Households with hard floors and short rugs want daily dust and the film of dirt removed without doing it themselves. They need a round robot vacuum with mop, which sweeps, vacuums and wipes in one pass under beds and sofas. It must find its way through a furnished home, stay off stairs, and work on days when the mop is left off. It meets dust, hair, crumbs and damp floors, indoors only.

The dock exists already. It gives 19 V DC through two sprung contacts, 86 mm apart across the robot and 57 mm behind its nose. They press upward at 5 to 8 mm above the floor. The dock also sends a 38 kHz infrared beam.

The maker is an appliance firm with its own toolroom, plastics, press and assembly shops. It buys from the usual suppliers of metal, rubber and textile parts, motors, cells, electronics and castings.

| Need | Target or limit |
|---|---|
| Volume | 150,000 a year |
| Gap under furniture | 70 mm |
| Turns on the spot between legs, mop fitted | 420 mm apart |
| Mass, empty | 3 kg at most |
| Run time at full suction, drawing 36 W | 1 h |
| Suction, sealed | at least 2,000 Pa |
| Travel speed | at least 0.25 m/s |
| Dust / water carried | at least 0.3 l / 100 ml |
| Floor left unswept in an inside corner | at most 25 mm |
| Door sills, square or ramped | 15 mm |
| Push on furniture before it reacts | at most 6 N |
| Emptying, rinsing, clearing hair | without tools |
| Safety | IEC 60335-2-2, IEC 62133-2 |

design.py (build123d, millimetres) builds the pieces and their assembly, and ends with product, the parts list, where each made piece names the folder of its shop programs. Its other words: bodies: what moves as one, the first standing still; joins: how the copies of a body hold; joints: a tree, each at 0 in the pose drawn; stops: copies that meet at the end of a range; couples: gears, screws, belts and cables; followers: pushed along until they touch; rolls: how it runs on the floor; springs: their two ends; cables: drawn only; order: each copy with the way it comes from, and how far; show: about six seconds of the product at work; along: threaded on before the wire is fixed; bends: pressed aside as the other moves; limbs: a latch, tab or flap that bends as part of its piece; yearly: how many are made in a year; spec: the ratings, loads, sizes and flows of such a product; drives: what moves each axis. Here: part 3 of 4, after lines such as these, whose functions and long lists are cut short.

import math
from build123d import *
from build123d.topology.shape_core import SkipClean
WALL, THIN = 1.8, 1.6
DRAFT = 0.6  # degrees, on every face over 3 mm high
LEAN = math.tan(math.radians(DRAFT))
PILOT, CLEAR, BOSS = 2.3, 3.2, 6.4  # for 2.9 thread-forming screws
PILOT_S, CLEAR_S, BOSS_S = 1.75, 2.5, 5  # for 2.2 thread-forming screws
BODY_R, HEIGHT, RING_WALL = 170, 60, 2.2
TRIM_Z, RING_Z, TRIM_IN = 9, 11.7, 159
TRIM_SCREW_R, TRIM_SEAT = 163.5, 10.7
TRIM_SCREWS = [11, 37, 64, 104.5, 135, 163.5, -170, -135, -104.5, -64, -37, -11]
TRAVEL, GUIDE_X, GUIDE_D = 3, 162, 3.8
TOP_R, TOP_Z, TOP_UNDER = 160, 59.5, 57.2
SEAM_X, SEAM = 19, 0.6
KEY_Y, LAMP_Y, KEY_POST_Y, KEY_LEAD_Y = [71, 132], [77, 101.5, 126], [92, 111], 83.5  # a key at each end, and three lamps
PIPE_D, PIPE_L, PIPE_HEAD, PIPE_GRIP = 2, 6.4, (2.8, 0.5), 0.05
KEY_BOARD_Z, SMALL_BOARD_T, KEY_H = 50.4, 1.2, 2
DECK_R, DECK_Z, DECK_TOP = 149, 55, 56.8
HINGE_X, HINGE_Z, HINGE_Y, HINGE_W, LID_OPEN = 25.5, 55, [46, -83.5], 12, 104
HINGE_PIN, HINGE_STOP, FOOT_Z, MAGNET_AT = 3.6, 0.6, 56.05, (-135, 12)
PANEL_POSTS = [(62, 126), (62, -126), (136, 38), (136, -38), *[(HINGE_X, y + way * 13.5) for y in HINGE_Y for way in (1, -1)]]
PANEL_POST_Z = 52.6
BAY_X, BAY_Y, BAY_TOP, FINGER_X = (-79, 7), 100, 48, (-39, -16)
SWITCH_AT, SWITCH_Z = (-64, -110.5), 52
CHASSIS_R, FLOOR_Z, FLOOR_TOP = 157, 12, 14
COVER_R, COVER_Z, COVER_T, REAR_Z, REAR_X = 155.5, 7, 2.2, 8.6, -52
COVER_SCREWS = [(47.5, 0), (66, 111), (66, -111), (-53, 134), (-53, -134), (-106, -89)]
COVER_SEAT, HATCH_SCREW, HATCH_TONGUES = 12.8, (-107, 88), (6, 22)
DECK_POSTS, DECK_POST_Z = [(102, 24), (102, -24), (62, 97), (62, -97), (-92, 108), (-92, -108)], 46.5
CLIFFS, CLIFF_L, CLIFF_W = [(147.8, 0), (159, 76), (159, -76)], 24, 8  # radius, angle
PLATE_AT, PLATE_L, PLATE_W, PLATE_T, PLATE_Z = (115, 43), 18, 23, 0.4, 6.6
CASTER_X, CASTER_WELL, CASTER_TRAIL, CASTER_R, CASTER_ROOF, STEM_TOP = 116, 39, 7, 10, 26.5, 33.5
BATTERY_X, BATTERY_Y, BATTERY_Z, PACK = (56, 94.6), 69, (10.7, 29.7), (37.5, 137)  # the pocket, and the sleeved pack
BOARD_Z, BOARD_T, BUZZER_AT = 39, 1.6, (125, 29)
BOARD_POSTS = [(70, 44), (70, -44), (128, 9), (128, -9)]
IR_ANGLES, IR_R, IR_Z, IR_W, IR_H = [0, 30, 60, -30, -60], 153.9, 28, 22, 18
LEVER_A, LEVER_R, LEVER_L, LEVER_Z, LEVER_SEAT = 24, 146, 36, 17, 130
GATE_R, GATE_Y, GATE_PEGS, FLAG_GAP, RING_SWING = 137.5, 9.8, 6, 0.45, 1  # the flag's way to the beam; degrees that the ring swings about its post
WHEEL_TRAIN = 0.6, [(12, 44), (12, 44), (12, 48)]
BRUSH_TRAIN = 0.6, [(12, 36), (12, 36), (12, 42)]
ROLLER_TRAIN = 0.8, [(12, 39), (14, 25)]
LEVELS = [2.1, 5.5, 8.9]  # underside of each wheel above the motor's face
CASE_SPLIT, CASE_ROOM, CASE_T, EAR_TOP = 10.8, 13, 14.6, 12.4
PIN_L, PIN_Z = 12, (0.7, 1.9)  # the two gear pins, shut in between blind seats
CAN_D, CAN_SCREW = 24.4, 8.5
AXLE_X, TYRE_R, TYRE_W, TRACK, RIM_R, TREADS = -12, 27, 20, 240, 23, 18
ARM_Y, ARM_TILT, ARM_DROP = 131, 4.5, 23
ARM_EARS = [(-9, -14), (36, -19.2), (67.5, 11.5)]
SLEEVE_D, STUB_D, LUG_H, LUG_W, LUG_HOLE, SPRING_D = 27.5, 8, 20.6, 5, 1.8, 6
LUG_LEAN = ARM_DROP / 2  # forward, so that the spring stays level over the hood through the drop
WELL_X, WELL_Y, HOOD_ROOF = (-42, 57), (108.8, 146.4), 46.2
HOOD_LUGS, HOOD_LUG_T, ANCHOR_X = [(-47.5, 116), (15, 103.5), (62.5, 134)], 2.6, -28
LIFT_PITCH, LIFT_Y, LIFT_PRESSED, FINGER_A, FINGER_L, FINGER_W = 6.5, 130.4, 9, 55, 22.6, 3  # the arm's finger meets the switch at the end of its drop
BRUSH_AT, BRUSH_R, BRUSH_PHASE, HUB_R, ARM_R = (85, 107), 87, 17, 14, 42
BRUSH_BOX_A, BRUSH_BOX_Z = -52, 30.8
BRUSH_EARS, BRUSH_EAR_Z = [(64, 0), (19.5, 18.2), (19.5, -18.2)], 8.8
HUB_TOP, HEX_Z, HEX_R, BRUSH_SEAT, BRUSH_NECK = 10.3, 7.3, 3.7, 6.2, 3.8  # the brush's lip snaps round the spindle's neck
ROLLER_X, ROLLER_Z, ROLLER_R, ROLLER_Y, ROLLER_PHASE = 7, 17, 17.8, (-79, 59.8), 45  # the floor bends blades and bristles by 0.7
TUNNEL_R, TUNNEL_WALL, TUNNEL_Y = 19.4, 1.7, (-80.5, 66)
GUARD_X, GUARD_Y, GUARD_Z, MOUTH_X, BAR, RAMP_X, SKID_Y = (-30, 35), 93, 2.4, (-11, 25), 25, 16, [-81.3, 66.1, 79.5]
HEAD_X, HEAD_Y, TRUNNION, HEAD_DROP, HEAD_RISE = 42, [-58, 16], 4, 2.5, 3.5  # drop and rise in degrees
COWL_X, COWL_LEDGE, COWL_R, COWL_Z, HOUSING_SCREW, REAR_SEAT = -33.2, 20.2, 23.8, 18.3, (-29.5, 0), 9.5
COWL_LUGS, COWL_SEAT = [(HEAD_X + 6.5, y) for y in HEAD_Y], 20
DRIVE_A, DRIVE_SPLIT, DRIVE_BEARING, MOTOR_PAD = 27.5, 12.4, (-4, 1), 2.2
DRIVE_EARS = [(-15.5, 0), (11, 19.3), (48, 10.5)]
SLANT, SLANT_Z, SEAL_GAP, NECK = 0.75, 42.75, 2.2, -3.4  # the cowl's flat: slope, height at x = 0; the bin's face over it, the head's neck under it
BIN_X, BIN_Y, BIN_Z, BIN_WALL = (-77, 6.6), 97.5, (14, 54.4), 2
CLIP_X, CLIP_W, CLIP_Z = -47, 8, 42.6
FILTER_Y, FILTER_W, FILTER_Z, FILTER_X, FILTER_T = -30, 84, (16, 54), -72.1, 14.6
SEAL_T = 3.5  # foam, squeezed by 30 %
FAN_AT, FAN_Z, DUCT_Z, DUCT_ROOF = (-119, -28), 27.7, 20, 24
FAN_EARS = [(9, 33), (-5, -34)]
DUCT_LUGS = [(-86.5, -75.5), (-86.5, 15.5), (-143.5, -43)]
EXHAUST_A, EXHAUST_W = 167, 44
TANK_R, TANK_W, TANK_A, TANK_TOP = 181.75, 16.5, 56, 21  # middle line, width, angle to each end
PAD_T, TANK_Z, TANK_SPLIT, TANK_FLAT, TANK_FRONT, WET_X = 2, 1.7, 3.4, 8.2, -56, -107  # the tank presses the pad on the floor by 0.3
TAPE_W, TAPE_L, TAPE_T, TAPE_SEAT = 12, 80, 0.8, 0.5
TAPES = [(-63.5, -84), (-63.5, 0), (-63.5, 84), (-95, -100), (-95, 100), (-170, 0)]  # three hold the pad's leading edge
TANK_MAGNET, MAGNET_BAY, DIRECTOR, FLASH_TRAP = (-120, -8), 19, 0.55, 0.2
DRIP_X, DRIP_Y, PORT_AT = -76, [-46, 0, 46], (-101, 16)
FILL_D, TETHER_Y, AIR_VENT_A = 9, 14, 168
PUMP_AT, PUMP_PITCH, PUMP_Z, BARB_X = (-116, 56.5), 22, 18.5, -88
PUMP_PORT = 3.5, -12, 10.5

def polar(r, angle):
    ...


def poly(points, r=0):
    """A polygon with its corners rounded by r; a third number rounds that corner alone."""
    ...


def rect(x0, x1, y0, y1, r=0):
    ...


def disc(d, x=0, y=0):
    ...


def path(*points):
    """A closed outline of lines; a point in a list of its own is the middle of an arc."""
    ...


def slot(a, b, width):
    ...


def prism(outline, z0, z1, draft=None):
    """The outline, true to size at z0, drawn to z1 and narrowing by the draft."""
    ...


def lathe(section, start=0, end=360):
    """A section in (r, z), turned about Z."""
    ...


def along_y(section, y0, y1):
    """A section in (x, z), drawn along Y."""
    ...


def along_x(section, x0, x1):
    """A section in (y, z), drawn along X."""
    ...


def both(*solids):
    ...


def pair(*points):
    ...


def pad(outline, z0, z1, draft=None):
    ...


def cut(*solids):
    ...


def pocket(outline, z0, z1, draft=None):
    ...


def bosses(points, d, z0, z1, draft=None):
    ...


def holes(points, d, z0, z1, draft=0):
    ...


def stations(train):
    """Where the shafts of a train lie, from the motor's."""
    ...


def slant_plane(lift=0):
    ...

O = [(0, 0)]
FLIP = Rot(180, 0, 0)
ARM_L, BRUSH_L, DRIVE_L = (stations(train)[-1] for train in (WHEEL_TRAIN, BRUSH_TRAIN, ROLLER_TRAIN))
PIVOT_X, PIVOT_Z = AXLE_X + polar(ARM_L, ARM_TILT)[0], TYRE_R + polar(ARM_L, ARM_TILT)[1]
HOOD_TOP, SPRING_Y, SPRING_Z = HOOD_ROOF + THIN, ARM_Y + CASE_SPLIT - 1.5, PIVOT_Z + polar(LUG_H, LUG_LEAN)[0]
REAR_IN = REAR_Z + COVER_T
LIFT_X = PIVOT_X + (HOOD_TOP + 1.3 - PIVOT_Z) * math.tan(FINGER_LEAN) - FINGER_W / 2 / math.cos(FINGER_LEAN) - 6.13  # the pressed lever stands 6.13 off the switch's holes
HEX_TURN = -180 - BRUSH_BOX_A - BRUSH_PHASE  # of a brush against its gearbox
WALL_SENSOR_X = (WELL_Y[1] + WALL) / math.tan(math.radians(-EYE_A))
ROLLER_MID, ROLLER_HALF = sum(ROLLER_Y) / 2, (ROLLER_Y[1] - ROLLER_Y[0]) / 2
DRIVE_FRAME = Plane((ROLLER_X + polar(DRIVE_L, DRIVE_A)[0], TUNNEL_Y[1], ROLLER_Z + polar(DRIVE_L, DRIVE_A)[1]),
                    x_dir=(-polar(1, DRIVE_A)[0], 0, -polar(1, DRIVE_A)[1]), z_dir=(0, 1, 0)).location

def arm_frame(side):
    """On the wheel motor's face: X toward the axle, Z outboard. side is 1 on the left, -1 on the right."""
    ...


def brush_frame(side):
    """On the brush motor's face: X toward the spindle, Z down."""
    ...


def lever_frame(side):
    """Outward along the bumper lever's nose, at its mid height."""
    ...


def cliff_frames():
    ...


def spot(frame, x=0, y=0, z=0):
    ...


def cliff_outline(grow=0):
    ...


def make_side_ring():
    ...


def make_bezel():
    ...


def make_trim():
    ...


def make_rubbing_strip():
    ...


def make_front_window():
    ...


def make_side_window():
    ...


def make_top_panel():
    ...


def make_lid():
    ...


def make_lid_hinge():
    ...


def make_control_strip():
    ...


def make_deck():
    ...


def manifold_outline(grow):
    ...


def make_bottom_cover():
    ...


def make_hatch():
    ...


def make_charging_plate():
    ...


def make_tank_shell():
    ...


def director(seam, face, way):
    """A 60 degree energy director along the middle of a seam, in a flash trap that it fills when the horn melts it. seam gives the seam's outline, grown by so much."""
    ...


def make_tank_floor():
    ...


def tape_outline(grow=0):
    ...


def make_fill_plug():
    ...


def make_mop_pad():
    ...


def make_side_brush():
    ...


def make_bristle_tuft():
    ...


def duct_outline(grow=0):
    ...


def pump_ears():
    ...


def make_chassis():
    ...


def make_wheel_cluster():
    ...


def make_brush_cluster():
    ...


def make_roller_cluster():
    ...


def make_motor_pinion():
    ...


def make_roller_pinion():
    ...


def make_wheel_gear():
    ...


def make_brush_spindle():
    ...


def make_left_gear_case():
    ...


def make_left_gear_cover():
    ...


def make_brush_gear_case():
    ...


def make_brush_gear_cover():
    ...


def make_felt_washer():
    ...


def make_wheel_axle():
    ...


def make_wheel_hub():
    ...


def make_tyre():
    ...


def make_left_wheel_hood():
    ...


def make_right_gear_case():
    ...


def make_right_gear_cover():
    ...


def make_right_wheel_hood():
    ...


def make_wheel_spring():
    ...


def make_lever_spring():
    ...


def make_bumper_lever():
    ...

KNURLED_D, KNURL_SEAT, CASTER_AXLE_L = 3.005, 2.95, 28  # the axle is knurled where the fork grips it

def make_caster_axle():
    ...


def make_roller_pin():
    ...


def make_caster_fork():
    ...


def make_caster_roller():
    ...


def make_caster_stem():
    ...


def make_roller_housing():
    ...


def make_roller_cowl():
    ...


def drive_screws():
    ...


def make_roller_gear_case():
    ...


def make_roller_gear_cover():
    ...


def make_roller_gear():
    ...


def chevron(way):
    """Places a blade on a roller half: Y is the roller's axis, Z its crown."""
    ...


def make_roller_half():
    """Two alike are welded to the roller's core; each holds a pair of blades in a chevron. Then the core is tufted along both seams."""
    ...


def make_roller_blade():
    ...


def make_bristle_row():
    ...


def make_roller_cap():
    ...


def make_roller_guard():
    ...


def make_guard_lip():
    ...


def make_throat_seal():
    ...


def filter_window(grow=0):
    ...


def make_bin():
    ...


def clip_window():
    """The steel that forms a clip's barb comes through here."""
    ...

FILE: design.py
def make_bin_lid():
    (x0, x1), rim = BIN_X, BIN_Z[1]
    outline = lambda inset: rect(x0 + inset, x1 - inset, inset - BIN_Y, BIN_Y - inset, max(4 - inset, 0.8))
    catch, back = CLIP_Z - 0.15, BIN_Y + 2.25
    clip = along_x(poly([(BIN_Y, rim), (back, rim), (back - 0.17, catch - 3), (BIN_Y + 1.2, catch - 3), (BIN_Y, catch - 0.5)]), CLIP_X - CLIP_W, CLIP_X + CLIP_W)
    with BuildPart() as lid:  # its lip enters the bin, and a clip at each end holds it
        pad(outline(0), rim, rim + THIN)
        add(both(prism(rect(CLIP_X - 7, CLIP_X + 7, BIN_Y - 1, back), rim, rim + THIN), clip & prism(rect(CLIP_X - CLIP_W / 2, CLIP_X + CLIP_W / 2, 0, 2 * BIN_Y), rim, catch - 3)))
        cut(*both(clip_window()))
        pad(outline(BIN_WALL + 0.25), rim, rim - 2.2, DRAFT)
        pocket(outline(BIN_WALL + 1.6), rim - 2.2, rim)
        pocket(rect(x0 + 1, x0 + 5, FILTER_Y - FILTER_W / 2 - 0.5, FILTER_Y + FILTER_W / 2 + 0.5), rim - 2.2, rim)
        x = FILTER_X + FILTER_T - 0.35
        add(along_y(poly([(x, rim), (x, rim - 1), (x + 0.9, rim - 2.9), (x + 1.5, rim - 2.9), (x + 1.5, rim)]), FILTER_Y - 30, FILTER_Y + 30))  # wedges the filters' top onto their gasket
        add(both(prism(rect(-0.8, 0.8, 18, 30), rim + THIN, TOP_UNDER - 0.1)))  # the shut lid holds the bin down on these
        add([prism(rect(x - 7.6, x + 7.6, -19.6, 19.6, 6), rim, rim - 7) for x in (-46, -28)])
        cut(*[prism(rect(x - 6, x + 6, -18, 18, 4.4), rim + THIN, rim - 5.4) for x in (-46, -28)])  # two wells leave a bar to lift it by
    return lid.part


def make_bin_flap():
    with BuildPart() as flap:  # its upper edge is bonded; 130 Pa lift the rest
        pad(rect(-18, 6.4, -39, 39, 2), 0, 0.1)
    return flap.part


def filter_outline(inset=0):
    return rect(inset - FILTER_W / 2, FILTER_W / 2 - inset, inset, FILTER_Z[1] - FILTER_Z[0] - inset, 1)


def make_sieve():
    high = FILTER_Z[1] - FILTER_Z[0]
    with BuildPart() as sieve:
        pad(filter_outline(), 0, THIN)
        pad(filter_outline() - filter_outline(THIN), 0, -3)  # holds the foam, and presses the pleated filter on its gasket
        cut(*[prism(rect(2.8 * k - 0.7, 2.8 * k + 0.7, y, y + 15), 0, THIN) for k in range(-13, 14) for y in (3.4, high - 18.4)])
    return sieve.part


def make_foam_filter():
    with BuildPart() as foam:
        pad(filter_outline(THIN), 0, 3)
    return foam.part


def make_filter_gasket():
    with BuildPart() as gasket:
        pad(filter_outline() - filter_outline(4), 0, SEAL_T, 0)
    return gasket.part


def make_filter_seal():
    with BuildPart() as seal:
        pad(filter_window(4) - filter_window(), 0, SEAL_T, 0)
    return seal.part


def fan_ears():
    return [(FAN_AT[0] + x, FAN_AT[1] + y) for x, y in FAN_EARS]

def duct_room():
    """The duct's hollow, and the room of the bay's wall, against which it lies."""
    back = lambda z: (BAY_X[0] - 2.42 + (z - FLOOR_TOP) * LEAN, z)
    wall = along_y(poly([back(DUCT_Z), (0, DUCT_Z), (0, BAY_TOP), back(BAY_TOP)]), -100, 100) & prism(rect(-100, BAY_X[0] + 3, FILTER_Y - 41, FILTER_Y + 41), DUCT_Z, BAY_TOP)
    return prism(duct_outline(), DUCT_Z, DUCT_ROOF).fuse(prism(duct_outline() & rect(BAY_X[0] - 9.3, 0, -100, 100), DUCT_Z, BAY_TOP), wall)


def make_fan_duct():
    fx, fy = FAN_AT
    with BuildPart() as duct:
        pad(duct_outline(THIN), DUCT_Z, DUCT_ROOF + THIN)
        pad(duct_outline(THIN) & rect(BAY_X[0] - 11, 0, -100, 100), DUCT_Z, BAY_TOP + THIN)
        add([prism(slot(lug, (lug[0] + (fx - lug[0]) * 0.2 * (lug[0] < fx), lug[1] + (fy - lug[1]) * 0.2), 7.4), DUCT_Z, DUCT_Z + 2) for lug in DUCT_LUGS])
        add([prism(slot(ear, ((ear[0] + fx) / 2, (ear[1] + fy) / 2), 7), DUCT_Z, DUCT_Z + 2) for ear in fan_ears()])
        bosses(fan_ears(), BOSS, DUCT_Z + 2, FAN_Z - 1, 1)
        cut(duct_room())  # leaves a lip over the wall, on which the filter's seal bears
        holes([FAN_AT], 28, DUCT_ROOF, DUCT_ROOF + THIN)
        holes(DUCT_LUGS, CLEAR, DUCT_Z, DUCT_Z + 2)
        holes(fan_ears(), PILOT + 0.1, FAN_Z - 1, DUCT_Z, 1)
    return duct.part


def make_fan_seal():
    with BuildPart() as seal:
        pad(disc(40) - disc(28), 0, 3)
    return seal.part


def make_fan_mount():
    with BuildPart() as washer:
        pad(disc(9.2) - disc(3), 0, 1)
    return washer.part


def make_exhaust_foam():
    with BuildPart() as foam:
        pad(rect(-EXHAUST_W / 2 - 0.8, EXHAUST_W / 2 + 0.8, 0, 38, 1), 0, 5)
    return foam.part


# ---- Water feed

def manifold(welded):
    barb = [(BARB_X, DRIP_Y[-1])]
    with BuildPart() as cap:  # welded ultrasonically on the bottom cover, over its three outlets
        pad(manifold_outline(3.4), 0, 3)
        bosses(barb, 3.3, 3, 9)
        pocket(manifold_outline(1.8), 0, 1.6)
        holes(barb, 1.4, 0, 9)
        if not welded:
            director(lambda grow: manifold_outline(2.6 + grow), 0, -1)
    return cap.part


def make_manifold():
    return manifold(welded=True)


def make_water_coupling():
    with BuildPart() as coupling:  # a grommet whose lip the tank squeezes by 0.6 round its valve; the suction hose is in one with it
        add(lathe(poly([(1.5, -1), (3, -1), (4.8, 0.1), (4.8, 0.8), (4.1, 0.8), (4.1, COVER_T), (4.8, COVER_T), (4.8, COVER_T + 1.1), (2.2, COVER_T + 1.1), (2, 10), (1, 10), (1, 0.5)])))
    return coupling.part


# ---- Boards
BOARD = [(58, -88), (58, 88), (95, 88), (95, 55), (130, 55), (143, 28), (143, -28), (130, -55), (95, -55), (95, -88)]
KEY_BOARD = SEAM_X - 6.5, SEAM_X + 7.5, KEY_Y[0] - 5, KEY_Y[-1] + 4
# Plugs of 2 mm pitch on the main board: pins, x, y of their middle, turn
PLUGS = {"dock": (4, 115.5, 43.5, 0), "roller": (2, 62.5, 30, 90), "keys": (6, 62.5, 14, 90), "fan": (4, 62.5, -30, 90), "pump": (4, 62.5, 68.5, 90),
         "left wheel": (6, 72.5, 83.5, 0), "right wheel": (6, 72.5, -83.5, 0), "left lift": (3, 84.5, 83.5, 0), "right lift": (3, 84.5, -83.5, 0),
         "left brush": (2, 90.5, 62, 90), "right brush": (2, 90.5, -62, 90), "left cliff": (3, 90.5, 72.5, 90), "right cliff": (3, 90.5, -72.5, 90),
         "wall": (5, 90.5, -47, 90), "front cliff": (3, 138.5, -10, 90), "left gate": (3, 138.5, 21, 90), "right gate": (3, 138.5, -21, 90),
         "ir 0": (5, 138.5, 10, 90), "ir 30": (5, 122, 50.5, 0), "ir 60": (5, 102, 50.5, 0), "ir -30": (5, 122, -50.5, 0), "ir -60": (5, 102, -50.5, 0)}
# Plugs of 3.96 mm pitch: the battery's hangs under the board, over an opening of the chassis; the main switch's lies on it, and faces the rear
POWER_PLUGS = {"battery": (3, 64, -76.5, 0), "switch": (2, 72, -56, 270)}
PLUG_H, POWER_PLUG_H, SIDE_PLUG_L, POWER_PITCH, POWER_HOLE = 7.5, 16.5, 22, 3.96, 1.7


def plug_frame(name):
    _, x, y, turn = (PLUGS | POWER_PLUGS)[name]
    return Pos(x, y, BOARD_Z) * Rot(Z=turn) * (FLIP if name == "battery" else Pos(Z=BOARD_T))


def make_main_board():
    with BuildPart() as board:
        pad(poly(BOARD, 2), 0, BOARD_T)
        holes(BOARD_POSTS, CLEAR, 0, BOARD_T)
        holes(DECK_POSTS[:2], 12.4, 0, BOARD_T)
        holes([spot(plug_frame(name), (k - (pins - 1) / 2) * POWER_PITCH)[:2] for name, (pins, *_) in POWER_PLUGS.items() for k in range(pins)], POWER_HOLE, 0, BOARD_T)
    return board.part


def make_key_board():
    with BuildPart() as board:
        pad(rect(*KEY_BOARD, 1), 0, SMALL_BOARD_T)
        holes([(SEAM_X, y) for y in KEY_POST_Y], CLEAR_S, 0, SMALL_BOARD_T)
    return board.part


def make_infrared_board():
    with BuildPart() as board:
        pad(rect(-IR_W / 2, IR_W / 2, 0, IR_H), 0, SMALL_BOARD_T)
    return board.part


# ---- Bought parts, to their catalogue sizes

def make_plug(pins):
    """Socket and plug of the PH kind, mated."""
    half = pins + 0.95
    with BuildPart() as plug:
        pad(rect(-half, half, -2.25, 2.25), 0, 6, 0)
        pad(rect(0.2 - half, half - 0.2, -1.9, 1.4), 6, PLUG_H)
        pocket(rect(1.5 - half, half - 1.5, 1.75, 2.3), 2, 6, 0)  # keyway
    return plug.part


def make_battery_plug():
    """Upright socket and plug of the VH kind, mated."""
    with BuildPart() as plug:
        pad(rect(-5.9, 5.9, -4.8, 2), 0, 3.2, 0)
        pad(rect(-5.9, 5.9, -4, 2), 3.2, POWER_PLUG_H, 0)
        pad(rect(-3, 3, 2, 4.4), 1.5, POWER_PLUG_H - 2, 0)  # latch
    return plug.part


def make_switch_plug():
    """Side-entry socket and plug of the VH kind, mated."""
    with BuildPart() as plug:
        pad(rect(-3.95, 3.95, -SIDE_PLUG_L, -4), 0, 7, 0)
        pad(rect(-2, 2, 2 - SIDE_PLUG_L, -6), 7, 9.4)  # latch
        add([prism(rect(x - 0.57, x + 0.57, -4, 0.57), 0, 5.4, 0) for x in (-POWER_PITCH / 2, POWER_PITCH / 2)])  # bent pins
    return plug.part


def pan_screw(d, length, head, high, point):
    with BuildPart() as screw:
        add(lathe(path((0, -length), (d * 0.1 if point > 1 else d * 0.38, -length), (d / 2, point - length), (d / 2, 0), (head / 2, 0), (head / 2, high * 0.55),
                       [(head * 0.44, high * 0.84)], (head * 0.32, high), (0, high))))
        pocket(rect(-d / 2, d / 2, -d / 8, d / 8) + rect(-d / 8, d / 8, -d / 2, d / 2), high, high * 0.4)
    return screw.part


def make_sleeve(bore, outside, width, edge=0.2):
    """A bush, washer or bearing ring."""
    with BuildPart() as ring:
        pad(disc(outside) - disc(bore), 0, width, 0)
        if edge:
            chamfer(ring.edges().filter_by(GeomType.CIRCLE), edge)
    return ring.part


def make_disc(d, length, edge):
    """A dowel pin, magnet or disc."""
    with BuildPart() as pin:
        pad(disc(d), 0, length, 0)
        chamfer(pin.edges().filter_by(GeomType.CIRCLE), edge)
    return pin.part


MOTORS = {"wheel": (CAN_D, 30.8, 6, 1.2, 2, 8, CAN_SCREW, 2), "brush": (CAN_D, 18.4, 6, 1.2, 2, 8, CAN_SCREW, 2),
          "roller": (27.7, 37.8, 10, 2, 2.3, 12, 8, 2.5)}  # can, its length, boss, its height, shaft, its length, screws off the middle, thread


def make_motor_can(kind):
    d, length, boss, high, shaft, _, screw, thread = MOTORS[kind]
    with BuildPart() as can:
        pad(disc(d), 0, 2.5 - length, 0)
        fillet(can.edges().group_by(Axis.Z)[-1], 0.8)
        pad(disc(d - 1), 2.5 - length, -length)
        bosses(O, boss, 0, high)
        add([prism(rect(-1.3, 1.3, y - 0.2, y + 0.2), -length, -length - 3) for y in (-d / 3, d / 3)])  # terminals
        if kind == "wheel":  # Hall board of the encoder
            pad(disc(d - 2) - disc(7), -length - 0.6, -length - 1.8)
            pad(rect(7.5, 10, -2, 2), -length - 1.8, -length - 5, 0)
        holes(O, shaft + 0.1, high, -length)
        holes([(0, screw), (0, -screw)], thread, 0, -4)
    return can.part


def make_motor_shaft(kind):
    _, length, _, _, shaft, out, _, _ = MOTORS[kind]
    with BuildPart() as rotor:
        pad(disc(shaft), out, -length, 0)
        chamfer(rotor.edges().group_by(Axis.Z)[-1], 0.2)
        if kind != "roller":  # the knurl
            pad(disc(shaft + 0.02), 1.8, out - 1, 0)
        if kind == "wheel":  # magnet disc of the encoder
            pad(disc(shaft), -length, -length - 2.6, 0)
            pad(disc(13), -length - 2.6, -length - 5.2)
    return rotor.part


def make_blower_case():
    volute = lambda inset: disc(54 - 2 * inset) + rect(inset - 28.5, -11 - inset, 0, 32 + inset) + disc(49 - 2 * inset, -4, 0)
    with BuildPart() as case:
        pad(volute(0), 0, 17, 0)
        add([prism(slot(ear, (ear[0] * 0.6, ear[1] * 0.6), 8), 0, 2) for ear in FAN_EARS])
        pad(disc(34), 17, 23, 0)  # motor and its driver
        pad(rect(8, 14, -5, 5), 23, 24.5)
        pocket(volute(1.5), 1.5, 15.5, 0)
        holes(O, 26, 0, 1.5)
        holes(O, 3.06, 15, 22)
        holes(FAN_EARS, CLEAR, 0, 2)
    return case.part


def make_blower_wheel():
    blade = path(polar(9, 0), [polar(15, 22)], polar(22, 38), polar(22, 41), [polar(15, 27)], polar(9, 8))
    with BuildPart() as wheel:
        pad(disc(45), 13.5, 14.7)
        add([Rot(Z=40 * k) * prism(blade, 13.5, 2.5, 0) for k in range(9)])
        bosses(O, 9, 13.5, 8, 0)
        bosses(O, 3, 14.7, 21.9, 0)
    return wheel.part


def make_battery():
    (wide, long), high = PACK, BATTERY_Z[1] - BATTERY_Z[0]
    with BuildPart() as pack:  # four 18650 cells in a sleeve, with tabs, end insulators and the protection board along the waist
        add(along_y(slot(((high - wide) / 2, high / 2), ((wide - high) / 2, high / 2), high), -long / 2, long / 2))
        fillet(pack.edges().group_by(Axis.Y)[0] + pack.edges().group_by(Axis.Y)[-1], 1.5)
    return pack.part


def make_battery_pad():
    with BuildPart() as foam:  # presses the pack against its pocket's roof
        pad(rect(-14, 14, -50, 50, 3), 0, 2)
    return foam.part


def make_pump():
    side, tip, high = PUMP_PORT
    barb = lathe(poly([(0, 0), (1.2, 0), (1.2, 3), (1.5, 3), (1.1, 5), (0, 5)]))
    with BuildPart() as pump:
        pad(slot((-PUMP_PITCH / 2, 0), (PUMP_PITCH / 2, 0), 7), 0, 1.5)
        pad(rect(-7.5, 7.5, -7, 7, 2), 0, 15, 0)
        add(along_y(rect(-6, 6, 1.5, 13.5, 4.5), 7, 27))
        add([Pos(way * side, tip + 5, high) * Rot(X=90) * barb for way in (1, -1)])
        holes([(way * PUMP_PITCH / 2, 0) for way in (1, -1)], CLEAR_S, 0, 1.5)
    return pump.part


def make_light_pipe():
    head, high = PIPE_HEAD
    with BuildPart() as pipe:
        pad(disc(head), 0, -high)
        pad(disc(PIPE_D), -high, -high - PIPE_L, 0)
    return pipe.part


def make_cliff_sensor():
    with BuildPart() as sensor:
        pad(cliff_outline(), FLOOR_Z - 2.4, FLOOR_TOP + 3, 0)
        pad(rect(-2.5, 2.5, -CLIFF_L / 2 - 1, CLIFF_L / 2 + 1), FLOOR_TOP + 3, FLOOR_TOP + 6)
        add([along_y(poly([(way * (CLIFF_W / 2 - 0.1), FLOOR_Z - 0.05), (way * (CLIFF_W / 2 + 0.5), FLOOR_Z - 0.05), (way * (CLIFF_W / 2 - 0.1), FLOOR_Z - 2)]), -2, 2) for way in (1, -1)])  # snap wedges
        cut(*[prism(rect(-2.2, 2.2, *sorted((way, way * 9)), 1.5), FLOOR_Z - 2.4, FLOOR_Z - 1.8) for way in (1, -1)])  # sender's and receiver's lens
    return sensor.part


def make_wall_sensor():
    with BuildPart() as sensor:
        pad(rect(-6, 6, -4, 4, 1), 0, 5, 0)
        pad(rect(-3.5, 3.5, -2, 2, 0.5), 5, 9, 0)
        holes([(-1.6, 0), (1.6, 0)], 1.8, 9, 8)
    return sensor.part


def make_light_gate():
    with BuildPart() as gate:
        pad(rect(-2.5, 2.5, -5, 5), 0, 7, 0)
        pocket(rect(-3, 3, -1.7, 1.7), 1, 7, 0)
        add([Pos(0, way * GATE_PEGS / 2) * lathe(poly([(0, 0), (1, 0), (1, -2.05), (1.4, -2.05), (0.8, -3.3), (0, -3.3)])) for way in (1, -1)])  # split snap pegs
        pocket(rect(-0.4, 0.4, -5, 5), -3.3, 0, 0)
    return gate.part


def make_lift_switch():
    with BuildPart() as case:
        pad(rect(-6.4, 6.4, -1.5, 5, 0.4), 0, 5.8, 0)
        add([prism(rect(x - 0.25, x + 0.25, -5, -1.5), 2.3, 3.5) for x in (-5.08, 0, 5.08)])
        holes([(way * LIFT_PITCH / 2, 0) for way in (1, -1)], 2, 0, 5.8)
        holes([(-5.4, 5.3)], 1.3, 1.2, 4.6)
    return case.part


def make_lift_lever():
    with BuildPart() as lever:
        add(Pos(-5.4, 5.3) * Rot(Z=12.5) * prism(disc(1.2) + rect(0, 10.8, -0.15, 0.15), 1.3, 4.5, 0))
    return lever.part


def make_switch_body():
    with BuildPart() as body:
        pad(rect(-10.5, 10.5, -7.5, 7.5, 1), 0, 1.5)
        pad(rect(-9.35, 9.35, -6.35, 6.35), 0, -12, 0)
        add([along_y(poly([(way * 9.3, -THIN), (way * 10.05, -2.4), (way * 9.3, -6.8)]), -1.9, 1.9) for way in (1, -1)])  # snap wedges
        pocket(rect(-8.2, 8.2, -5.6, 5.6), -4, 1.5, 0)
        cut(along_y(disc(1.3, 0, 0.75), -6.05, 6.05))
        add([prism(rect(x - 0.4, x + 0.4, -2.4, 2.4), -12, -19, 0) for x in (0, 7)])
    return body.part


def make_switch_rocker():
    with BuildPart() as rocker:
        add(Pos(Z=0.75) * Rot(Y=11) * along_y(disc(16.1) & poly([(0, 1.05), (8.1, 2.1), (8.1, -2), (-8.1, -2), (-8.1, 2.1)]), -5.45, 5.45))
        add(along_y(disc(1.2, 0, 0.75), -6, 6))
    return rocker.part


def make_pleated_filter():
    half, high = FILTER_W / 2, FILTER_Z[1] - FILTER_Z[0]
    zigzag = [(-39 + 2 * k, 1 + 7.4 * (k % 2)) for k in range(40)]
    with BuildPart() as cartridge:
        pad(filter_outline() - rect(3.5 - half, half - 3.5, 3.5, high - 3.5), 0, 10, 0)
        add(along_y(poly(zigzag + [(x, z + 1) for x, z in zigzag[::-1]]), 3, high - 3))
    return cartridge.part


def make_tank_valve():
    with BuildPart() as valve:
        add(lathe(poly([(0, 0.3), (0, -0.5), (1.5, -0.5), (1.5, -1.8), (2.7, -1.8), (2.7, 0), (1, 0)])))
    return valve.part


def make_air_vent():
    with BuildPart() as vent:
        add(lathe(path((0, -2.5), (1.47, -2.5), (1.47, 0), (2.6, 0), [(2.1, 0.6)], (0.6, 0.9), (0.6, 0), (0, 0))))
    return vent.part


def make_hook_tape():
    with BuildPart() as tape:
        pad(tape_outline(), 0, TAPE_T)
    return tape.part


SIDES = (1, -1)  # left, right: copies are numbered in this order

if __name__ == "__main__":
    arms, boxes = [arm_frame(s) for s in SIDES], [brush_frame(s) for s in SIDES]
    axles = [arm * Pos(ARM_L, 0) for arm in arms]
    brushes = [box * Pos(BRUSH_L, 0, BRUSH_BOX_Z) * Rot(Z=HEX_TURN + turn) * FLIP for box, turn in zip(boxes, (60, 0))]
    halves = [Pos(ROLLER_X, ROLLER_MID, ROLLER_Z) * Rot(Y=turn - ROLLER_PHASE) for turn in (0, 180)]
    idle = Pos(ROLLER_X, TUNNEL_Y[0] - 0.3, ROLLER_Z) * Rot(X=90)
    cluster_at, drive_end = DRIVE_FRAME * Pos(stations(ROLLER_TRAIN)[1], 0), DRIVE_FRAME * Pos(DRIVE_L, 0)
    lifts = [Pos(LIFT_X, s * LIFT_Y, HOOD_TOP + 2.9) * Rot(X=90 + 90 * s) * Rot(Z=-90) * Pos(Z=-2.9) for s in SIDES]
    pivots = [spot(lever_frame(s), LEVER_R, -LEVER_L)[:2] for s in SIDES]
    upright, filters = Plane.YZ.location, Pos(FILTER_X, FILTER_Y, FILTER_Z[0]) * Rot(Y=-DRAFT) * Plane.YZ.location
    shafts = [(frame, stations(train)) for frames, train in ((arms, WHEEL_TRAIN), (boxes, BRUSH_TRAIN)) for frame in frames]
    screw, small_screw = pan_screw(2.9, 9.5, 5.5, 2.4, 2.3), pan_screw(2.2, 6.5, 4.2, 1.8, 1.8)
    placed = lambda part, places: [place * part for place in places]
    above = lambda part, points, z: [Pos(x, y, z) * part for x, y in points]
    below = lambda part, points, z: [Pos(x, y, z) * FLIP * part for x, y in points]
    plugs = lambda pins: placed(make_plug(pins), [plug_frame(name) for name in PLUGS if PLUGS[name][0] == pins])
    assembly = Compound(children=[
        make_chassis(),  # Chassis-1
        make_bottom_cover(),  # Bottom cover-1
        make_hatch(),  # Hatch-1
        *below(screw, COVER_SCREWS + [HATCH_SCREW], COVER_SEAT),  # Cover screw
        *above(make_charging_plate(), pair(PLATE_AT), PLATE_Z),  # Charging plate
        make_side_ring(),  # Side ring-1
        make_bezel(),  # Bezel-1
        make_trim(),  # Trim-1
        *below(small_screw, [polar(TRIM_SCREW_R, angle) for angle in TRIM_SCREWS], TRIM_SEAT),  # Trim screw
        make_rubbing_strip(),  # Rubbing strip-1
        make_front_window(),  # Front window-1
        make_side_window(),  # Side window-1
        *placed(make_bumper_lever(), [lever_frame(s) * Pos(LEVER_R, -LEVER_L) for s in SIDES]),  # Bumper lever
        *placed(make_lever_spring(), [lever_frame(s) * Pos(LEVER_SEAT, 0) * Rot(Y=90) for s in SIDES]),  # Lever spring
        *above(make_sleeve(2.7, 6, 0.5, 0), pivots, LEVER_Z + 1.7),  # Lever washer
        *above(small_screw, pivots, LEVER_Z + 2.2),  # Lever screw
        *placed(make_light_gate(), [Rot(Z=s * LEVER_A) * Pos(GATE_R, -s * GATE_Y, FLOOR_TOP) for s in SIDES]),  # Light gate
        make_deck(),  # Deck-1
        *below(screw, DECK_POSTS, DECK_POST_Z - WALL),  # Deck screw
        make_top_panel(),  # Top panel-1
        *below(small_screw, PANEL_POSTS, PANEL_POST_Z - THIN),  # Panel screw
        make_lid(),  # Lid-1
        *placed(make_lid_hinge(), [Pos(HINGE_X, y, HINGE_Z) * Rot(X=90) for y in HINGE_Y]),  # Lid hinge
        Pos(*MAGNET_AT, DECK_TOP - 3.9) * make_disc(10, 3, 0.15),  # Lid magnet-1
        Pos(*MAGNET_AT, TOP_UNDER) * make_disc(12, 0.5, 0.1),  # Lid disc-1
        make_control_strip(),  # Control strip-1
        *above(make_light_pipe(), [(SEAM_X, y) for y in LAMP_Y], HEIGHT),  # Light pipe
        Pos(Z=KEY_BOARD_Z) * make_key_board(),  # Key board-1
        *below(small_screw, [(SEAM_X, y) for y in KEY_POST_Y], KEY_BOARD_Z),  # Key screw
        Pos(*SWITCH_AT, SWITCH_Z) * make_switch_body(),  # Main switch-1
        Pos(*SWITCH_AT, SWITCH_Z) * make_switch_rocker(),  # Switch rocker-1
        arms[0] * make_left_gear_case(),  # Left gear case-1
        arms[1] * make_right_gear_case(),  # Right gear case-1
        arms[0] * make_left_gear_cover(),  # Left gear cover-1
        arms[1] * make_right_gear_cover(),  # Right gear cover-1
        *placed(small_screw, [arm_frame(s) * Pos(x, s * y, EAR_TOP) for s in SIDES for x, y in ARM_EARS]),  # Arm screw
        *placed(make_motor_can("wheel"), arms),  # Wheel motor
        *placed(make_motor_shaft("wheel"), arms),  # Wheel motor shaft
        *placed(pan_screw(2, 4, 4, 1.6, 0.25), [frame * Pos(0, way * CAN_SCREW, THIN) for frame in arms + boxes for way in SIDES]),  # Motor screw
        *placed(make_motor_pinion(), [frame * Pos(Z=LEVELS[0] - 0.2) for frame in arms + boxes]),  # Motor pinion
        *placed(make_disc(2, PIN_L, 0.2), [frame * Pos(xs[k], 0, z) for frame, xs in shafts for k, z in enumerate(PIN_Z, 1)]),  # Gear pin
        *placed(make_wheel_cluster(), [frame * Pos(xs[k + 1], 0, LEVELS[k]) for frame, xs in shafts[:2] for k in (0, 1)]),  # Wheel cluster
        *placed(make_wheel_gear(), axles),  # Wheel gear
        *placed(make_wheel_axle(), axles),  # Wheel axle
        *placed(make_sleeve(4, 8, 3), [axle * Pos(Z=z) for axle in axles for z in (-7, 2)]),  # Axle bush
        *placed(make_wheel_hub(), [axle * Pos(Z=TRACK / 2 - ARM_Y) for axle in axles]),  # Wheel hub
        *placed(make_tyre(), [axle * Pos(Z=TRACK / 2 - ARM_Y) for axle in axles]),  # Tyre
        make_left_wheel_hood(),  # Left wheel hood-1
        make_right_wheel_hood(),  # Right wheel hood-1
        *above(screw, pair(*HOOD_LUGS), PIVOT_Z + HOOD_LUG_T),  # Hood screw
        *placed(make_wheel_spring(), [Pos(ANCHOR_X, s * SPRING_Y, SPRING_Z) * Rot(Y=90) for s in SIDES]),  # Wheel spring
        *placed(make_lift_switch(), lifts),  # Lift switch
        *placed(make_lift_lever(), lifts),  # Lift switch lever
        *placed(make_brush_gear_case(), boxes),  # Brush gear case
        *placed(make_brush_gear_cover(), boxes),  # Brush gear cover
        *placed(screw, [box * Pos(*ear, BRUSH_EAR_Z) * FLIP for box in boxes for ear in BRUSH_EARS]),  # Gearbox screw
        *placed(make_motor_can("brush"), boxes),  # Brush motor
        *placed(make_motor_shaft("brush"), boxes),  # Brush motor shaft
        *placed(make_brush_cluster(), [frame * Pos(xs[k + 1], 0, LEVELS[k]) for frame, xs in shafts[2:] for k in (0, 1)]),  # Brush cluster
        *placed(make_brush_spindle(), [box * Pos(BRUSH_L, 0) for box in boxes]),  # Brush spindle
        *above(make_felt_washer(), pair(BRUSH_AT), HUB_TOP),  # Felt washer
        *placed(make_side_brush(), brushes),  # Side brush
        *placed(make_bristle_tuft(), [brush * Rot(Z=120 * k) for brush in brushes for k in range(3)]),  # Bristle tuft
        make_roller_housing(),  # Roller housing-1
        make_roller_cowl(),  # Roller cowl-1
        *above(screw, COWL_LUGS, COWL_SEAT + 2),  # Housing screw
        Pos(*HOUSING_SCREW, REAR_SEAT) * FLIP * screw,  # Rear housing screw-1
        slant_plane().location * make_throat_seal(),  # Throat seal-1
        DRIVE_FRAME * make_roller_gear_case(),  # Roller gear case-1
        DRIVE_FRAME * make_roller_gear_cover(),  # Roller gear cover-1
        *placed(small_screw, [DRIVE_FRAME * Pos(*p, z) for points, z in ((DRIVE_EARS, DRIVE_SPLIT + THIN), (drive_screws(), WALL)) for p in points]),  # Drive screw
        DRIVE_FRAME * make_motor_can("roller"),  # Roller motor-1
        DRIVE_FRAME * make_motor_shaft("roller"),  # Roller motor shaft-1
        *placed(pan_screw(2.5, 5, 5, 2.1, 0.3), [DRIVE_FRAME * Pos(0, way * 8, MOTOR_PAD) for way in SIDES]),  # Roller motor screw
        DRIVE_FRAME * Pos(Z=6.4) * make_roller_pinion(),  # Roller pinion-1
        cluster_at * Pos(Z=-1.1) * make_disc(3, 14, 0.3),  # Cluster pin-1
        cluster_at * Pos(Z=6.8) * make_roller_cluster(),  # Roller cluster-1
        drive_end * make_roller_gear(),  # Roller gear-1
        drive_end * Pos(Z=DRIVE_BEARING[0]) * make_sleeve(11, 16, 5),  # Drive bearing outer-1
        drive_end * Pos(Z=DRIVE_BEARING[0]) * make_sleeve(8, 10.6, 5),  # Drive bearing inner-1
        *placed(make_roller_half(), halves),  # Roller half
        *placed(make_roller_blade(), [half * chevron(way) * upright for half in halves for way in SIDES]),  # Roller blade
        *placed(make_bristle_row(), [half * Rot(Y=90) for half in halves]),  # Bristle row
        idle * Pos(Z=-10) * make_roller_pin(),  # Roller pin-1
        idle * make_roller_cap(),  # Roller cap-1
        idle * make_sleeve(4.6, 7, 3, 0.15),  # Idle bearing outer-1
        idle * make_sleeve(3, 4.3, 3, 0.1),  # Idle bearing inner-1
        make_roller_guard(),  # Roller guard-1
        Pos(0, TUNNEL_Y[1] - 1, GUARD_Z) * Rot(X=90) * make_guard_lip(),  # Guard lip-1
        Pos(CASTER_X, 0) * make_caster_fork(),  # Caster fork-1
        Pos(CASTER_X, 0, STEM_TOP + 0.2) * make_caster_stem(),  # Caster stem-1
        Pos(CASTER_X - CASTER_TRAIL, 0, CASTER_R) * Rot(X=90) * make_caster_roller(),  # Caster roller-1
        Pos(CASTER_X - CASTER_TRAIL, CASTER_AXLE_L / 2, CASTER_R) * Rot(X=90) * make_caster_axle(),  # Caster axle-1
        make_bin(),  # Bin-1
        make_bin_lid(),  # Bin lid-1
        slant_plane(SEAL_GAP + BIN_WALL).location * make_bin_flap(),  # Bin flap-1
        filters * make_pleated_filter(),  # Pleated filter-1
        filters * Pos(Z=-SEAL_T) * make_filter_gasket(),  # Filter gasket-1
        filters * Pos(Z=10) * make_foam_filter(),  # Foam filter-1
        filters * Pos(Z=13) * make_sieve(),  # Sieve-1
        Pos(BIN_X[0] + BIN_Z[1] * LEAN, 0) * Rot(Y=-DRAFT) * upright * Pos(Z=-SEAL_T) * make_filter_seal(),  # Filter seal-1
        make_fan_duct(),  # Fan duct-1
        *above(screw, DUCT_LUGS, DUCT_Z + 2),  # Duct screw
        Pos(*FAN_AT, DUCT_ROOF + THIN) * make_fan_seal(),  # Fan seal-1
        *above(make_fan_mount(), fan_ears(), FAN_Z - 1),  # Fan mount
        Pos(*FAN_AT, FAN_Z) * make_blower_case(),  # Blower-1
        Pos(*FAN_AT, FAN_Z) * make_blower_wheel(),  # Blower wheel-1
        *above(screw, fan_ears(), FAN_Z + 2),  # Fan screw
        Rot(Z=EXHAUST_A) * Pos(147.8, 0, FLOOR_TOP) * upright * make_exhaust_foam(),  # Exhaust foam-1
        Pos(sum(BATTERY_X) / 2, 0, BATTERY_Z[0]) * make_battery(),  # Battery-1
        Pos(sum(BATTERY_X) / 2, 0, COVER_Z + COVER_T) * make_battery_pad(),  # Battery pad-1
        Pos(Z=BOARD_Z) * make_main_board(),  # Main board-1
        *above(screw, BOARD_POSTS, BOARD_Z + BOARD_T),  # Board screw
        *plugs(2),  # Plug 2
        *plugs(3),  # Plug 3
        *plugs(4),  # Plug 4
        *plugs(5),  # Plug 5
        *plugs(6),  # Plug 6
        plug_frame("battery") * make_battery_plug(),  # Battery plug-1
        plug_frame("switch") * make_switch_plug(),  # Switch plug-1
        *placed(make_infrared_board(), [Rot(Z=angle) * Pos(IR_R - SMALL_BOARD_T / 2, 0, IR_Z) * upright for angle in IR_ANGLES]),  # Infrared board
        *placed(make_cliff_sensor(), cliff_frames()),  # Cliff sensor

        Pos(WALL_SENSOR_X, -WELL_Y[1] - WALL, PIVOT_Z) * Rot(X=90 - DRAFT) * Pos(Y=4.2) * make_wall_sensor(),  # Wall sensor-1
        Pos(*PUMP_AT, PUMP_Z) * make_pump(),  # Pump-1
        *above(small_screw, pump_ears(), PUMP_Z + 1.5),  # Pump screw
        Pos(Z=REAR_IN) * make_manifold(),  # Manifold-1
        Pos(*PORT_AT, REAR_Z) * make_water_coupling(),  # Water coupling-1
        make_tank_shell(),  # Tank shell-1
        make_tank_floor(),  # Tank floor-1
        Pos(-TANK_R, 0, TANK_TOP) * make_fill_plug(),  # Fill plug-1
        Pos(*polar(TANK_R - 2, AIR_VENT_A), TANK_TOP) * make_air_vent(),  # Air vent-1
        Pos(*PORT_AT, TANK_FLAT) * make_tank_valve(),  # Tank valve-1
        *[Pos(*TANK_MAGNET, z) * make_disc(10, 3, 0.15) for z in (REAR_Z - 4, REAR_Z + 0.8)],  # Tank magnet
        *above(make_hook_tape(), TAPES, TANK_Z + TAPE_SEAT - TAPE_T),  # Hook tape
        make_mop_pad(),  # Mop pad-1
    ])


# ---- The product

def made(material, finish, *names, **more):
    return {name: {"folder": name.lower().replace(" ", "_"), "material": material, "finish": finish, **more} for name in names}


def bought(what, *names, **more):
    return {name: {"bought": what, **more} for name in names}


def motor(kind, name, what, grams):
    *_, screw, thread = MOTORS[kind]
    holes = [{"male": False, "d": thread, "pitch": {2: 0.4, 2.5: 0.45}[thread], "from": [0, y, 0], "to": [0, y, -3]} for y in (screw, -screw)]
    return bought(what, name, material="steel", finish="zinc steel", grams=grams, threads=holes) | bought(what, name + " shaft", material="steel", finish="steel", grams=0.6)


def of(name, count=1, k=1):
    """The k-th set of so many copies."""
    return [f"{name}-{(k - 1) * count + n + 1}" for n in range(count)]


def put(copies, way=None, travel=70, **more):
    step = {"put": [copies] if isinstance(copies, str) else copies, **more}
    return step | {"from": list(way), "travel": travel} if way else step


def group(name, *steps):
    return {"group": name, "steps": list(steps)}


def hinge(name, on, at, axis, span=None, **more):
    return {"name": name, "type": "hinge", "on": on, "moves": name, "at": list(at), "axis": list(axis), **({"range": span} if span else {}), **more}


def lead(d, colours, *points):
    """A bundle of cores, one for each colour, through points (x, y, z), or (x, y, z, body) off the frame."""
    at, colours = [Vector(*point[:3]) for point in points], colours.split()
    steps = [(b - a) / (b - a).length ** 2 for a, b in zip(at, at[1:])]
    ways = [(before + after).normalized() for before, after in zip(steps[:1] + steps, steps + steps[-1:])]
    across = [Plane(at[0], z_dir=ways[0]).x_dir]
    for way in ways[1:]:
        across.append((across[-1] - way * across[-1].dot(way)).normalized())
    r = d / 2 / math.sin(math.pi / len(colours)) if colours[1:] else 0
    core = lambda u, v: [[point[3] if point[3:] else "frame", list(p + side * u + way.cross(side) * v), list(way)] for point, p, way, side in zip(points, at, ways, across)]
    return [{"d": d, "finish": f"{colour} rubber", "through": core(*polar(r, 360 * k / len(colours)))} for k, colour in enumerate(colours)]


def plug(name):
    return spot(plug_frame(name), z=PLUG_H)


def pump_port(way):
    return spot(Pos(*PUMP_AT, PUMP_Z), way * PUMP_PORT[0], *PUMP_PORT[1:])


def plug_copy(name):
    pins = PLUGS[name][0]
    return f"Plug {pins}-{[key for key in PLUGS if PLUGS[key][0] == pins].index(name) + 1}"


def gear_train(train, name, on, frame, first, gears, output):
    """Joints and couples from the driven output back to the motor; gears are the copies from the motor's pinion on."""
    names = [f"{name} rotor"] + [f"{name} gear {k}" for k in range(1, len(train[1]))] + [name]
    joints = [hinge(body, on, spot(frame, x), first) for body, x in zip(names, stations(train))]
    couples = [{"follows": names[k], "drive": names[k + 1], "ratio": -wheel / small, "between": [gears[k], gears[k + 1]]} for k, (small, wheel) in enumerate(train[1])]
    BODIES.update({body: [gear] for body, gear in zip(names, gears)})
    BODIES[names[0]].append(output[0])
    BODIES[name] += output[1:]
    JOINTS.extend(joints[::-1])
    COUPLES.extend(couples[::-1])


def gearbox_steps(case, can, k, clusters, out):
    """Motor, pins and cluster gears go into a case; k counts the four gearboxes, and out is the side on which it is open."""
    back = [-v for v in out]
    return [put(case), put(can, back), put(of("Motor screw", 2, k), out), put(f"Motor pinion-{k}", out), put(of("Gear pin", 2, k), out), put(clusters[0], out), put(clusters[1], out)]


X, Y, UP, DOWN, RIGHT = (1, 0, 0), (0, 1, 0), (0, 0, 1), (0, 0, -1), (0, -1, 0)
WHITE, GREY, DARK, BLUE = "#f4f4f4 plastic", "#c3c4cb plastic", "#2b2b2e plastic", "clear #2a93cf plastic"
BODIES = {"frame": ["Chassis-1"],
          "bumper": ["Side ring-1", "Bezel-1", "Trim-1", "Rubbing strip-1", "Front window-1", "Side window-1", *of("Trim screw", len(TRIM_SCREWS))],
          "lid": ["Lid-1", "Lid disc-1", *of("Lid hinge", 2)], "rocker": ["Switch rocker-1"], "fan": ["Blower wheel-1"],
          "bin": ["Bin-1", "Bin lid-1", "Bin flap-1", "Pleated filter-1", "Filter gasket-1", "Foam filter-1", "Sieve-1", "Filter seal-1"],
          "head": ["Roller housing-1", "Roller guard-1", "Guard lip-1", "Roller gear case-1", "Roller gear cover-1", *of("Drive screw", 5), "Roller motor-1", *of("Roller motor screw", 2),
                   "Cluster pin-1", "Drive bearing outer-1", "Roller cap-1", "Idle bearing outer-1"],
          "caster": ["Caster fork-1", "Caster stem-1", "Caster axle-1"], "caster roller": ["Caster roller-1"], "mop": ["Mop pad-1"]}
JOINTS = [{"name": "bumper", "type": "turn-slide", "on": "frame", "moves": "bumper", "at": [GUIDE_X, 0, RING_Z], "axis": [-1, 0, 0], "about": list(UP),
           "range": {"slide": [0, TRAVEL], "turn": [-RING_SWING, RING_SWING]}},
          hinge("head", "frame", (HEAD_X, 0, ROLLER_Z), Y, [-HEAD_DROP, HEAD_RISE], lifted=True, holds_by="load"),  # its weight keeps its skids on the floor
          hinge("lid", "frame", (HINGE_X, 0, HINGE_Z), Y, [0, LID_OPEN], holds_by="hand"),  # open, it rests past centre; shut, the magnet holds it with 4.5 N
          {"name": "bin", "type": "slide", "on": "frame", "moves": "bin", "at": [-36, 0, 35], "axis": list(UP), "range": [0, 50], "comes_out": True, "after": {"lid": LID_OPEN}, "holds_by": "hand"},
          hinge("rocker", "frame", (*SWITCH_AT, SWITCH_Z + 0.75), RIGHT, [0, 22], after={"lid": LID_OPEN}, holds_by=["Switch rocker-1", "Main switch-1"]),
          {"name": "mop", "type": "slide", "on": "frame", "moves": "mop", "at": [WET_X, 0, PAD_T], "axis": list(DOWN), "range": [0, 20], "loose": True},  # it is peeled off the hook tape
          hinge("fan", "frame", (*FAN_AT, FAN_Z), UP),
          hinge("caster", "frame", (CASTER_X, 0, CASTER_ROOF), UP),
          hinge("caster roller", "caster", (CASTER_X - CASTER_TRAIL, 0, CASTER_R), Y)]
POWER, SIGNAL, INFRARED = "red black", "red yellow black", "red yellow blue white black"
COUPLES, FOLLOWERS, SPRINGS, MODULES, CABLES = [], [], [], [], []
STOPS = [{"joint": "bumper.slide", "at": 0, "between": ["Trim-1", "Chassis-1"]}, {"joint": "bumper.slide", "at": TRAVEL, "between": ["Side ring-1", "Chassis-1"]}]
STOPS += [{"joint": "lid", "at": 0, "between": ["Lid-1", "Deck-1"]}, {"joint": "lid", "at": LID_OPEN, "between": ["Lid hinge-1", "Top panel-1"]}]
STOPS += [{"joint": "head", "at": at, "between": ["Roller housing-1", other]} for at, other in ((-HEAD_DROP, "Chassis-1"), (HEAD_RISE, "Roller cowl-1"))]
DRIVES = [{"joint": "roller", "by": ["Roller motor-1", "Roller motor shaft-1"], "rated": 0.04, "peak": 0.11, "speed": 8100},
          {"joint": "fan", "by": ["Blower-1", "Blower wheel-1"], "rated": 0.008, "peak": 0.012, "speed": 96000}]
JOINS = [["Bezel-1", "Side ring-1", "weld"], ["Rubbing strip-1", "Side ring-1", "glue"], ["Front window-1", "Side ring-1", "glue"], ["Side window-1", "Side ring-1", "glue"],
         ["Lid magnet-1", "Deck-1", "glue"], ["Lid disc-1", "Lid-1", "glue"],
         ["Main switch-1", "Deck-1", "snap"], ["Caster stem-1", "Caster fork-1", "press"], ["Caster axle-1", "Caster fork-1", "press"],
         ["Roller half-1", "Roller half-2", "weld"], ["Roller pin-1", "Roller half-1", "press"], ["Idle bearing inner-1", "Roller pin-1", "press"],
         ["Idle bearing outer-1", "Roller cap-1", "press"], ["Drive bearing outer-1", "Roller gear case-1", "press"], ["Drive bearing inner-1", "Roller gear-1", "press"],
         ["Roller pinion-1", "Roller motor shaft-1", "press"], ["Cluster pin-1", "Roller gear case-1", "press"], ["Cluster pin-1", "Roller gear cover-1", "press"],
         ["Throat seal-1", "Roller cowl-1", "glue"], ["Battery pad-1", "Bottom cover-1", "glue"], ["Tank magnet-1", "Tank shell-1", "glue"], ["Tank magnet-2", "Bottom cover-1", "glue"],
         ["Roller guard-1", "Roller housing-1", "snap"], ["Guard lip-1", "Roller guard-1", "glue"],
         ["Bin lid-1", "Bin-1", "snap"], ["Filter gasket-1", "Pleated filter-1", "glue"], ["Bin flap-1", "Bin-1", "glue"], ["Filter seal-1", "Bin-1", "glue"], ["Fan seal-1", "Fan duct-1", "glue"],
         ["Exhaust foam-1", "Chassis-1", "press"], ["Wall sensor-1", "Right wheel hood-1", "glue"], ["Manifold-1", "Bottom cover-1", "weld"],
         ["Water coupling-1", "Bottom cover-1", "press"], ["Tank floor-1", "Tank shell-1", "weld"], ["Tank shell-1", "Bottom cover-1", "snap"],
         ["Fill plug-1", "Tank shell-1", "press"], ["Tank valve-1", "Tank shell-1", "press"], ["Air vent-1", "Tank shell-1", "glue"],
         *[[tape, "Tank floor-1", "glue"] for tape in of("Hook tape", len(TAPES))], *[[pipe, "Control strip-1", "press"] for pipe in of("Light pipe", len(LAMP_Y))],
         *[[copy, "Chassis-1", "snap"] for copy in of("Cliff sensor", 3) + of("Light gate", 2)],
         *[[copy, "Chassis-1", "glue"] for copy in of("Infrared board", len(IR_ANGLES))],  # a dab of hot melt in each slot
         *[[copy, "Main board-1", "solder"] for copy in [*map(plug_copy, PLUGS), "Battery plug-1", "Switch plug-1"]]]
gear_train(ROLLER_TRAIN, "roller", "head", DRIVE_FRAME, Y, ["Roller pinion-1", "Roller cluster-1", "Roller gear-1"],
           ["Roller motor shaft-1", "Drive bearing inner-1", "Idle bearing inner-1", "Roller pin-1", *of("Roller half", 2), *of("Roller blade", 4), *of("Bristle row", 2)])
for k, (s, side) in enumerate(zip(SIDES, ("left", "right")), 1):
    arm, wheel, brush, lever, lift = (f"{side} {name}" for name in ("arm", "wheel", "brush", "lever", "lift switch"))
    case, cover, hood = (f"{side.title()} {name}-1" for name in ("gear case", "gear cover", "wheel hood"))
    out, inward = (0, s, 0), (0, -s, 0)
    BODIES[arm] = [case, cover, f"Wheel motor-{k}", *of("Arm screw", 3, k), *of("Motor screw", 2, k), *of("Gear pin", 2, k), *of("Axle bush", 2, k)]
    BODIES[lever], BODIES[lift] = [f"Bumper lever-{k}"], [f"Lift switch lever-{k}"]
    JOINTS += [hinge(arm, "frame", spot(arm_frame(s)), RIGHT, [0, ARM_DROP], lifted=True, holds_by="load"),
               hinge(lever, "frame", spot(lever_frame(s), LEVER_R, -LEVER_L), (0, 0, s), [0, 5]),
               hinge(lift, "frame", (LIFT_X + 5.3, s * (LIFT_Y - 5.4), HOOD_TOP + 2.9), (0, 0, s), [0, LIFT_PRESSED + 1.5])]
    gear_train(WHEEL_TRAIN, wheel, arm, arm_frame(s), Y, [f"Motor pinion-{k}", *of("Wheel cluster", 2, k), f"Wheel gear-{k}"],
               [f"Wheel motor shaft-{k}", f"Wheel axle-{k}", f"Wheel hub-{k}", f"Tyre-{k}"])
    gear_train(BRUSH_TRAIN, brush, "frame", brush_frame(s), UP, [f"Motor pinion-{k + 2}", *of("Brush cluster", 2, k), f"Brush spindle-{k}"],
               [f"Brush motor shaft-{k}", f"Side brush-{k}", *of("Bristle tuft", 3, k)])
    STOPS += [{"joint": arm, "at": at, "between": [case, hood]} for at in (0, ARM_DROP)] + [{"joint": lever, "at": 0, "between": [f"Bumper lever-{k}", "Chassis-1"]}]
    FOLLOWERS += [{"joint": lever, "between": [f"Bumper lever-{k}", "Side ring-1"], "toward": -1}, {"joint": lift, "between": [f"Lift switch lever-{k}", case], "toward": -1}]
    SPRINGS += [{"copy": f"Wheel spring-{k}", "from": ["frame", [ANCHOR_X, s * SPRING_Y, SPRING_Z]], "to": [arm, [PIVOT_X + polar(LUG_H, LUG_LEAN)[1] - LUG_HOLE / 2, s * SPRING_Y, SPRING_Z]]},  # its hook, in the lug's hole
                {"copy": f"Lever spring-{k}", "from": ["frame", spot(lever_frame(s), LEVER_SEAT)], "to": [lever, spot(lever_frame(s), LEVER_R - 1.5)]}]
    DRIVES += [{"joint": wheel, "by": [f"Wheel motor-{k}", f"Wheel motor shaft-{k}"], "rated": 0.1, "peak": 0.3, "speed": 600},
               {"joint": brush, "by": [f"Brush motor-{k}", f"Brush motor shaft-{k}"], "rated": 0.025, "peak": 0.08, "speed": 960}]
    JOINS += [[f"Lid hinge-{k}", "Lid-1", "weld"], [f"Charging plate-{k}", "Chassis-1", "stake"], [f"Lift switch-{k}", hood, "press"],
              [f"Motor pinion-{k}", f"Wheel motor shaft-{k}", "press"], [f"Motor pinion-{k + 2}", f"Brush motor shaft-{k}", "press"],
              [f"Wheel axle-{k}", f"Wheel gear-{k}", "press"], [f"Wheel axle-{k}", f"Wheel hub-{k}", "press"], [f"Tyre-{k}", f"Wheel hub-{k}", "press"],
              [f"Felt washer-{k}", f"Brush gear cover-{k}", "glue"], [f"Side brush-{k}", f"Brush spindle-{k}", "snap"],
              [f"Bristle row-{k}", f"Roller half-{k}", "press"],
              *[[bush, case, "press"] for bush in of("Axle bush", 2, k)],
              *[[pin, half, "press"] for pin in of("Gear pin", 2, k) for half in (case, cover)],
              *[[pin, f"Brush gear {half}-{k}", "press"] for pin in of("Gear pin", 2, k + 2) for half in ("case", "cover")],
              *[[tuft, f"Side brush-{k}", "overmould"] for tuft in of("Bristle tuft", 3, k)],
              *[[blade, f"Roller half-{k}", "press"] for blade in of("Roller blade", 2, k)]]
    first, *rest = gearbox_steps(case, of("Wheel motor", 1, k) + of("Wheel motor shaft", 1, k), k, of("Wheel cluster", 2, k), out)
    MODULES += [group(f"{side} axle", put(f"Wheel gear-{k}"), put(f"Wheel axle-{k}", inward)),
                group(wheel, put(f"Wheel hub-{k}"), put(f"Tyre-{k}", inward)),
                group(arm, first, put(f"Axle bush-{2 * k - 1}", inward), put(f"Axle bush-{2 * k}", out), *rest, put(f"@{side} axle", out), put(cover, out),
                      put(of("Arm screw", 3, k), out), put(f"@{wheel}", inward)),
                put(f"@{arm}", UP), put(hood, UP), put(of("Hood screw", 3, k), UP), put(of("Lift switch", 1, k) + of("Lift switch lever", 1, k), UP), put(f"Wheel spring-{k}", UP),
                group(f"{side} gearbox", *gearbox_steps(f"Brush gear case-{k}", of("Brush motor", 1, k) + of("Brush motor shaft", 1, k), k + 2, of("Brush cluster", 2, k), DOWN),
                      put(f"Brush spindle-{k}", DOWN), put(f"Brush gear cover-{k}", DOWN)),
                put(f"@{side} gearbox", UP), put(of("Gearbox screw", 3, k), UP), put(f"Felt washer-{k}", DOWN)]
    here = lambda *points: [(x, s * y, *more) for x, y, *more in points]
    CABLES += [*lead(0.9, "red black orange yellow green blue", plug(wheel), *here((66, 84.5, 52), (56, 86, 51), (48, 88, 46.5), (42, 92, 43), (40, 98.4, 40.6, arm))),
               *lead(0.9, "blue black", plug(f"{side} lift"), *here((84, 89, 51.5), (76, 104, 52), (58, 112, 52), (41, 115.5, 51.5), (34, 120, 51), (LIFT_X - 3.5, LIFT_Y - 5.3, 50.9))),
               *lead(1, POWER, plug(brush), *here((94, 62.5, 51), (99, 63.5, 53), (106.3, 66.5, 52))),
               *lead(0.8, SIGNAL, plug(f"{side} cliff"), *here((90, 78, 52), (89, 100, 49), (76, 126, 42), (64, 139, 40), (60.8, 146, 37), (57, 151, 30), (48, 152.7, 20))),
               *lead(0.8, SIGNAL, plug(f"{side} gate"), *here((141, 25, 51), (144, 33, 46), (140, 42, 34), (131.5, 42.3, 21))),
               *lead(0.8, INFRARED, plug(f"ir {s * 30}"), *here((123, 54, 52), (126, 62, 51), (128.5, 70, 46), (*polar(IR_R - 0.6, 30), IR_Z + IR_H - 2))),
               *lead(0.8, INFRARED, plug(f"ir {s * 60}"), *here((100.5, 54, 52), (97, 66, 50), (96.5, 82, 49), (90, 110, 46), (81, 125, 44), (*polar(IR_R - 0.6, 60), IR_Z + IR_H - 2)))]
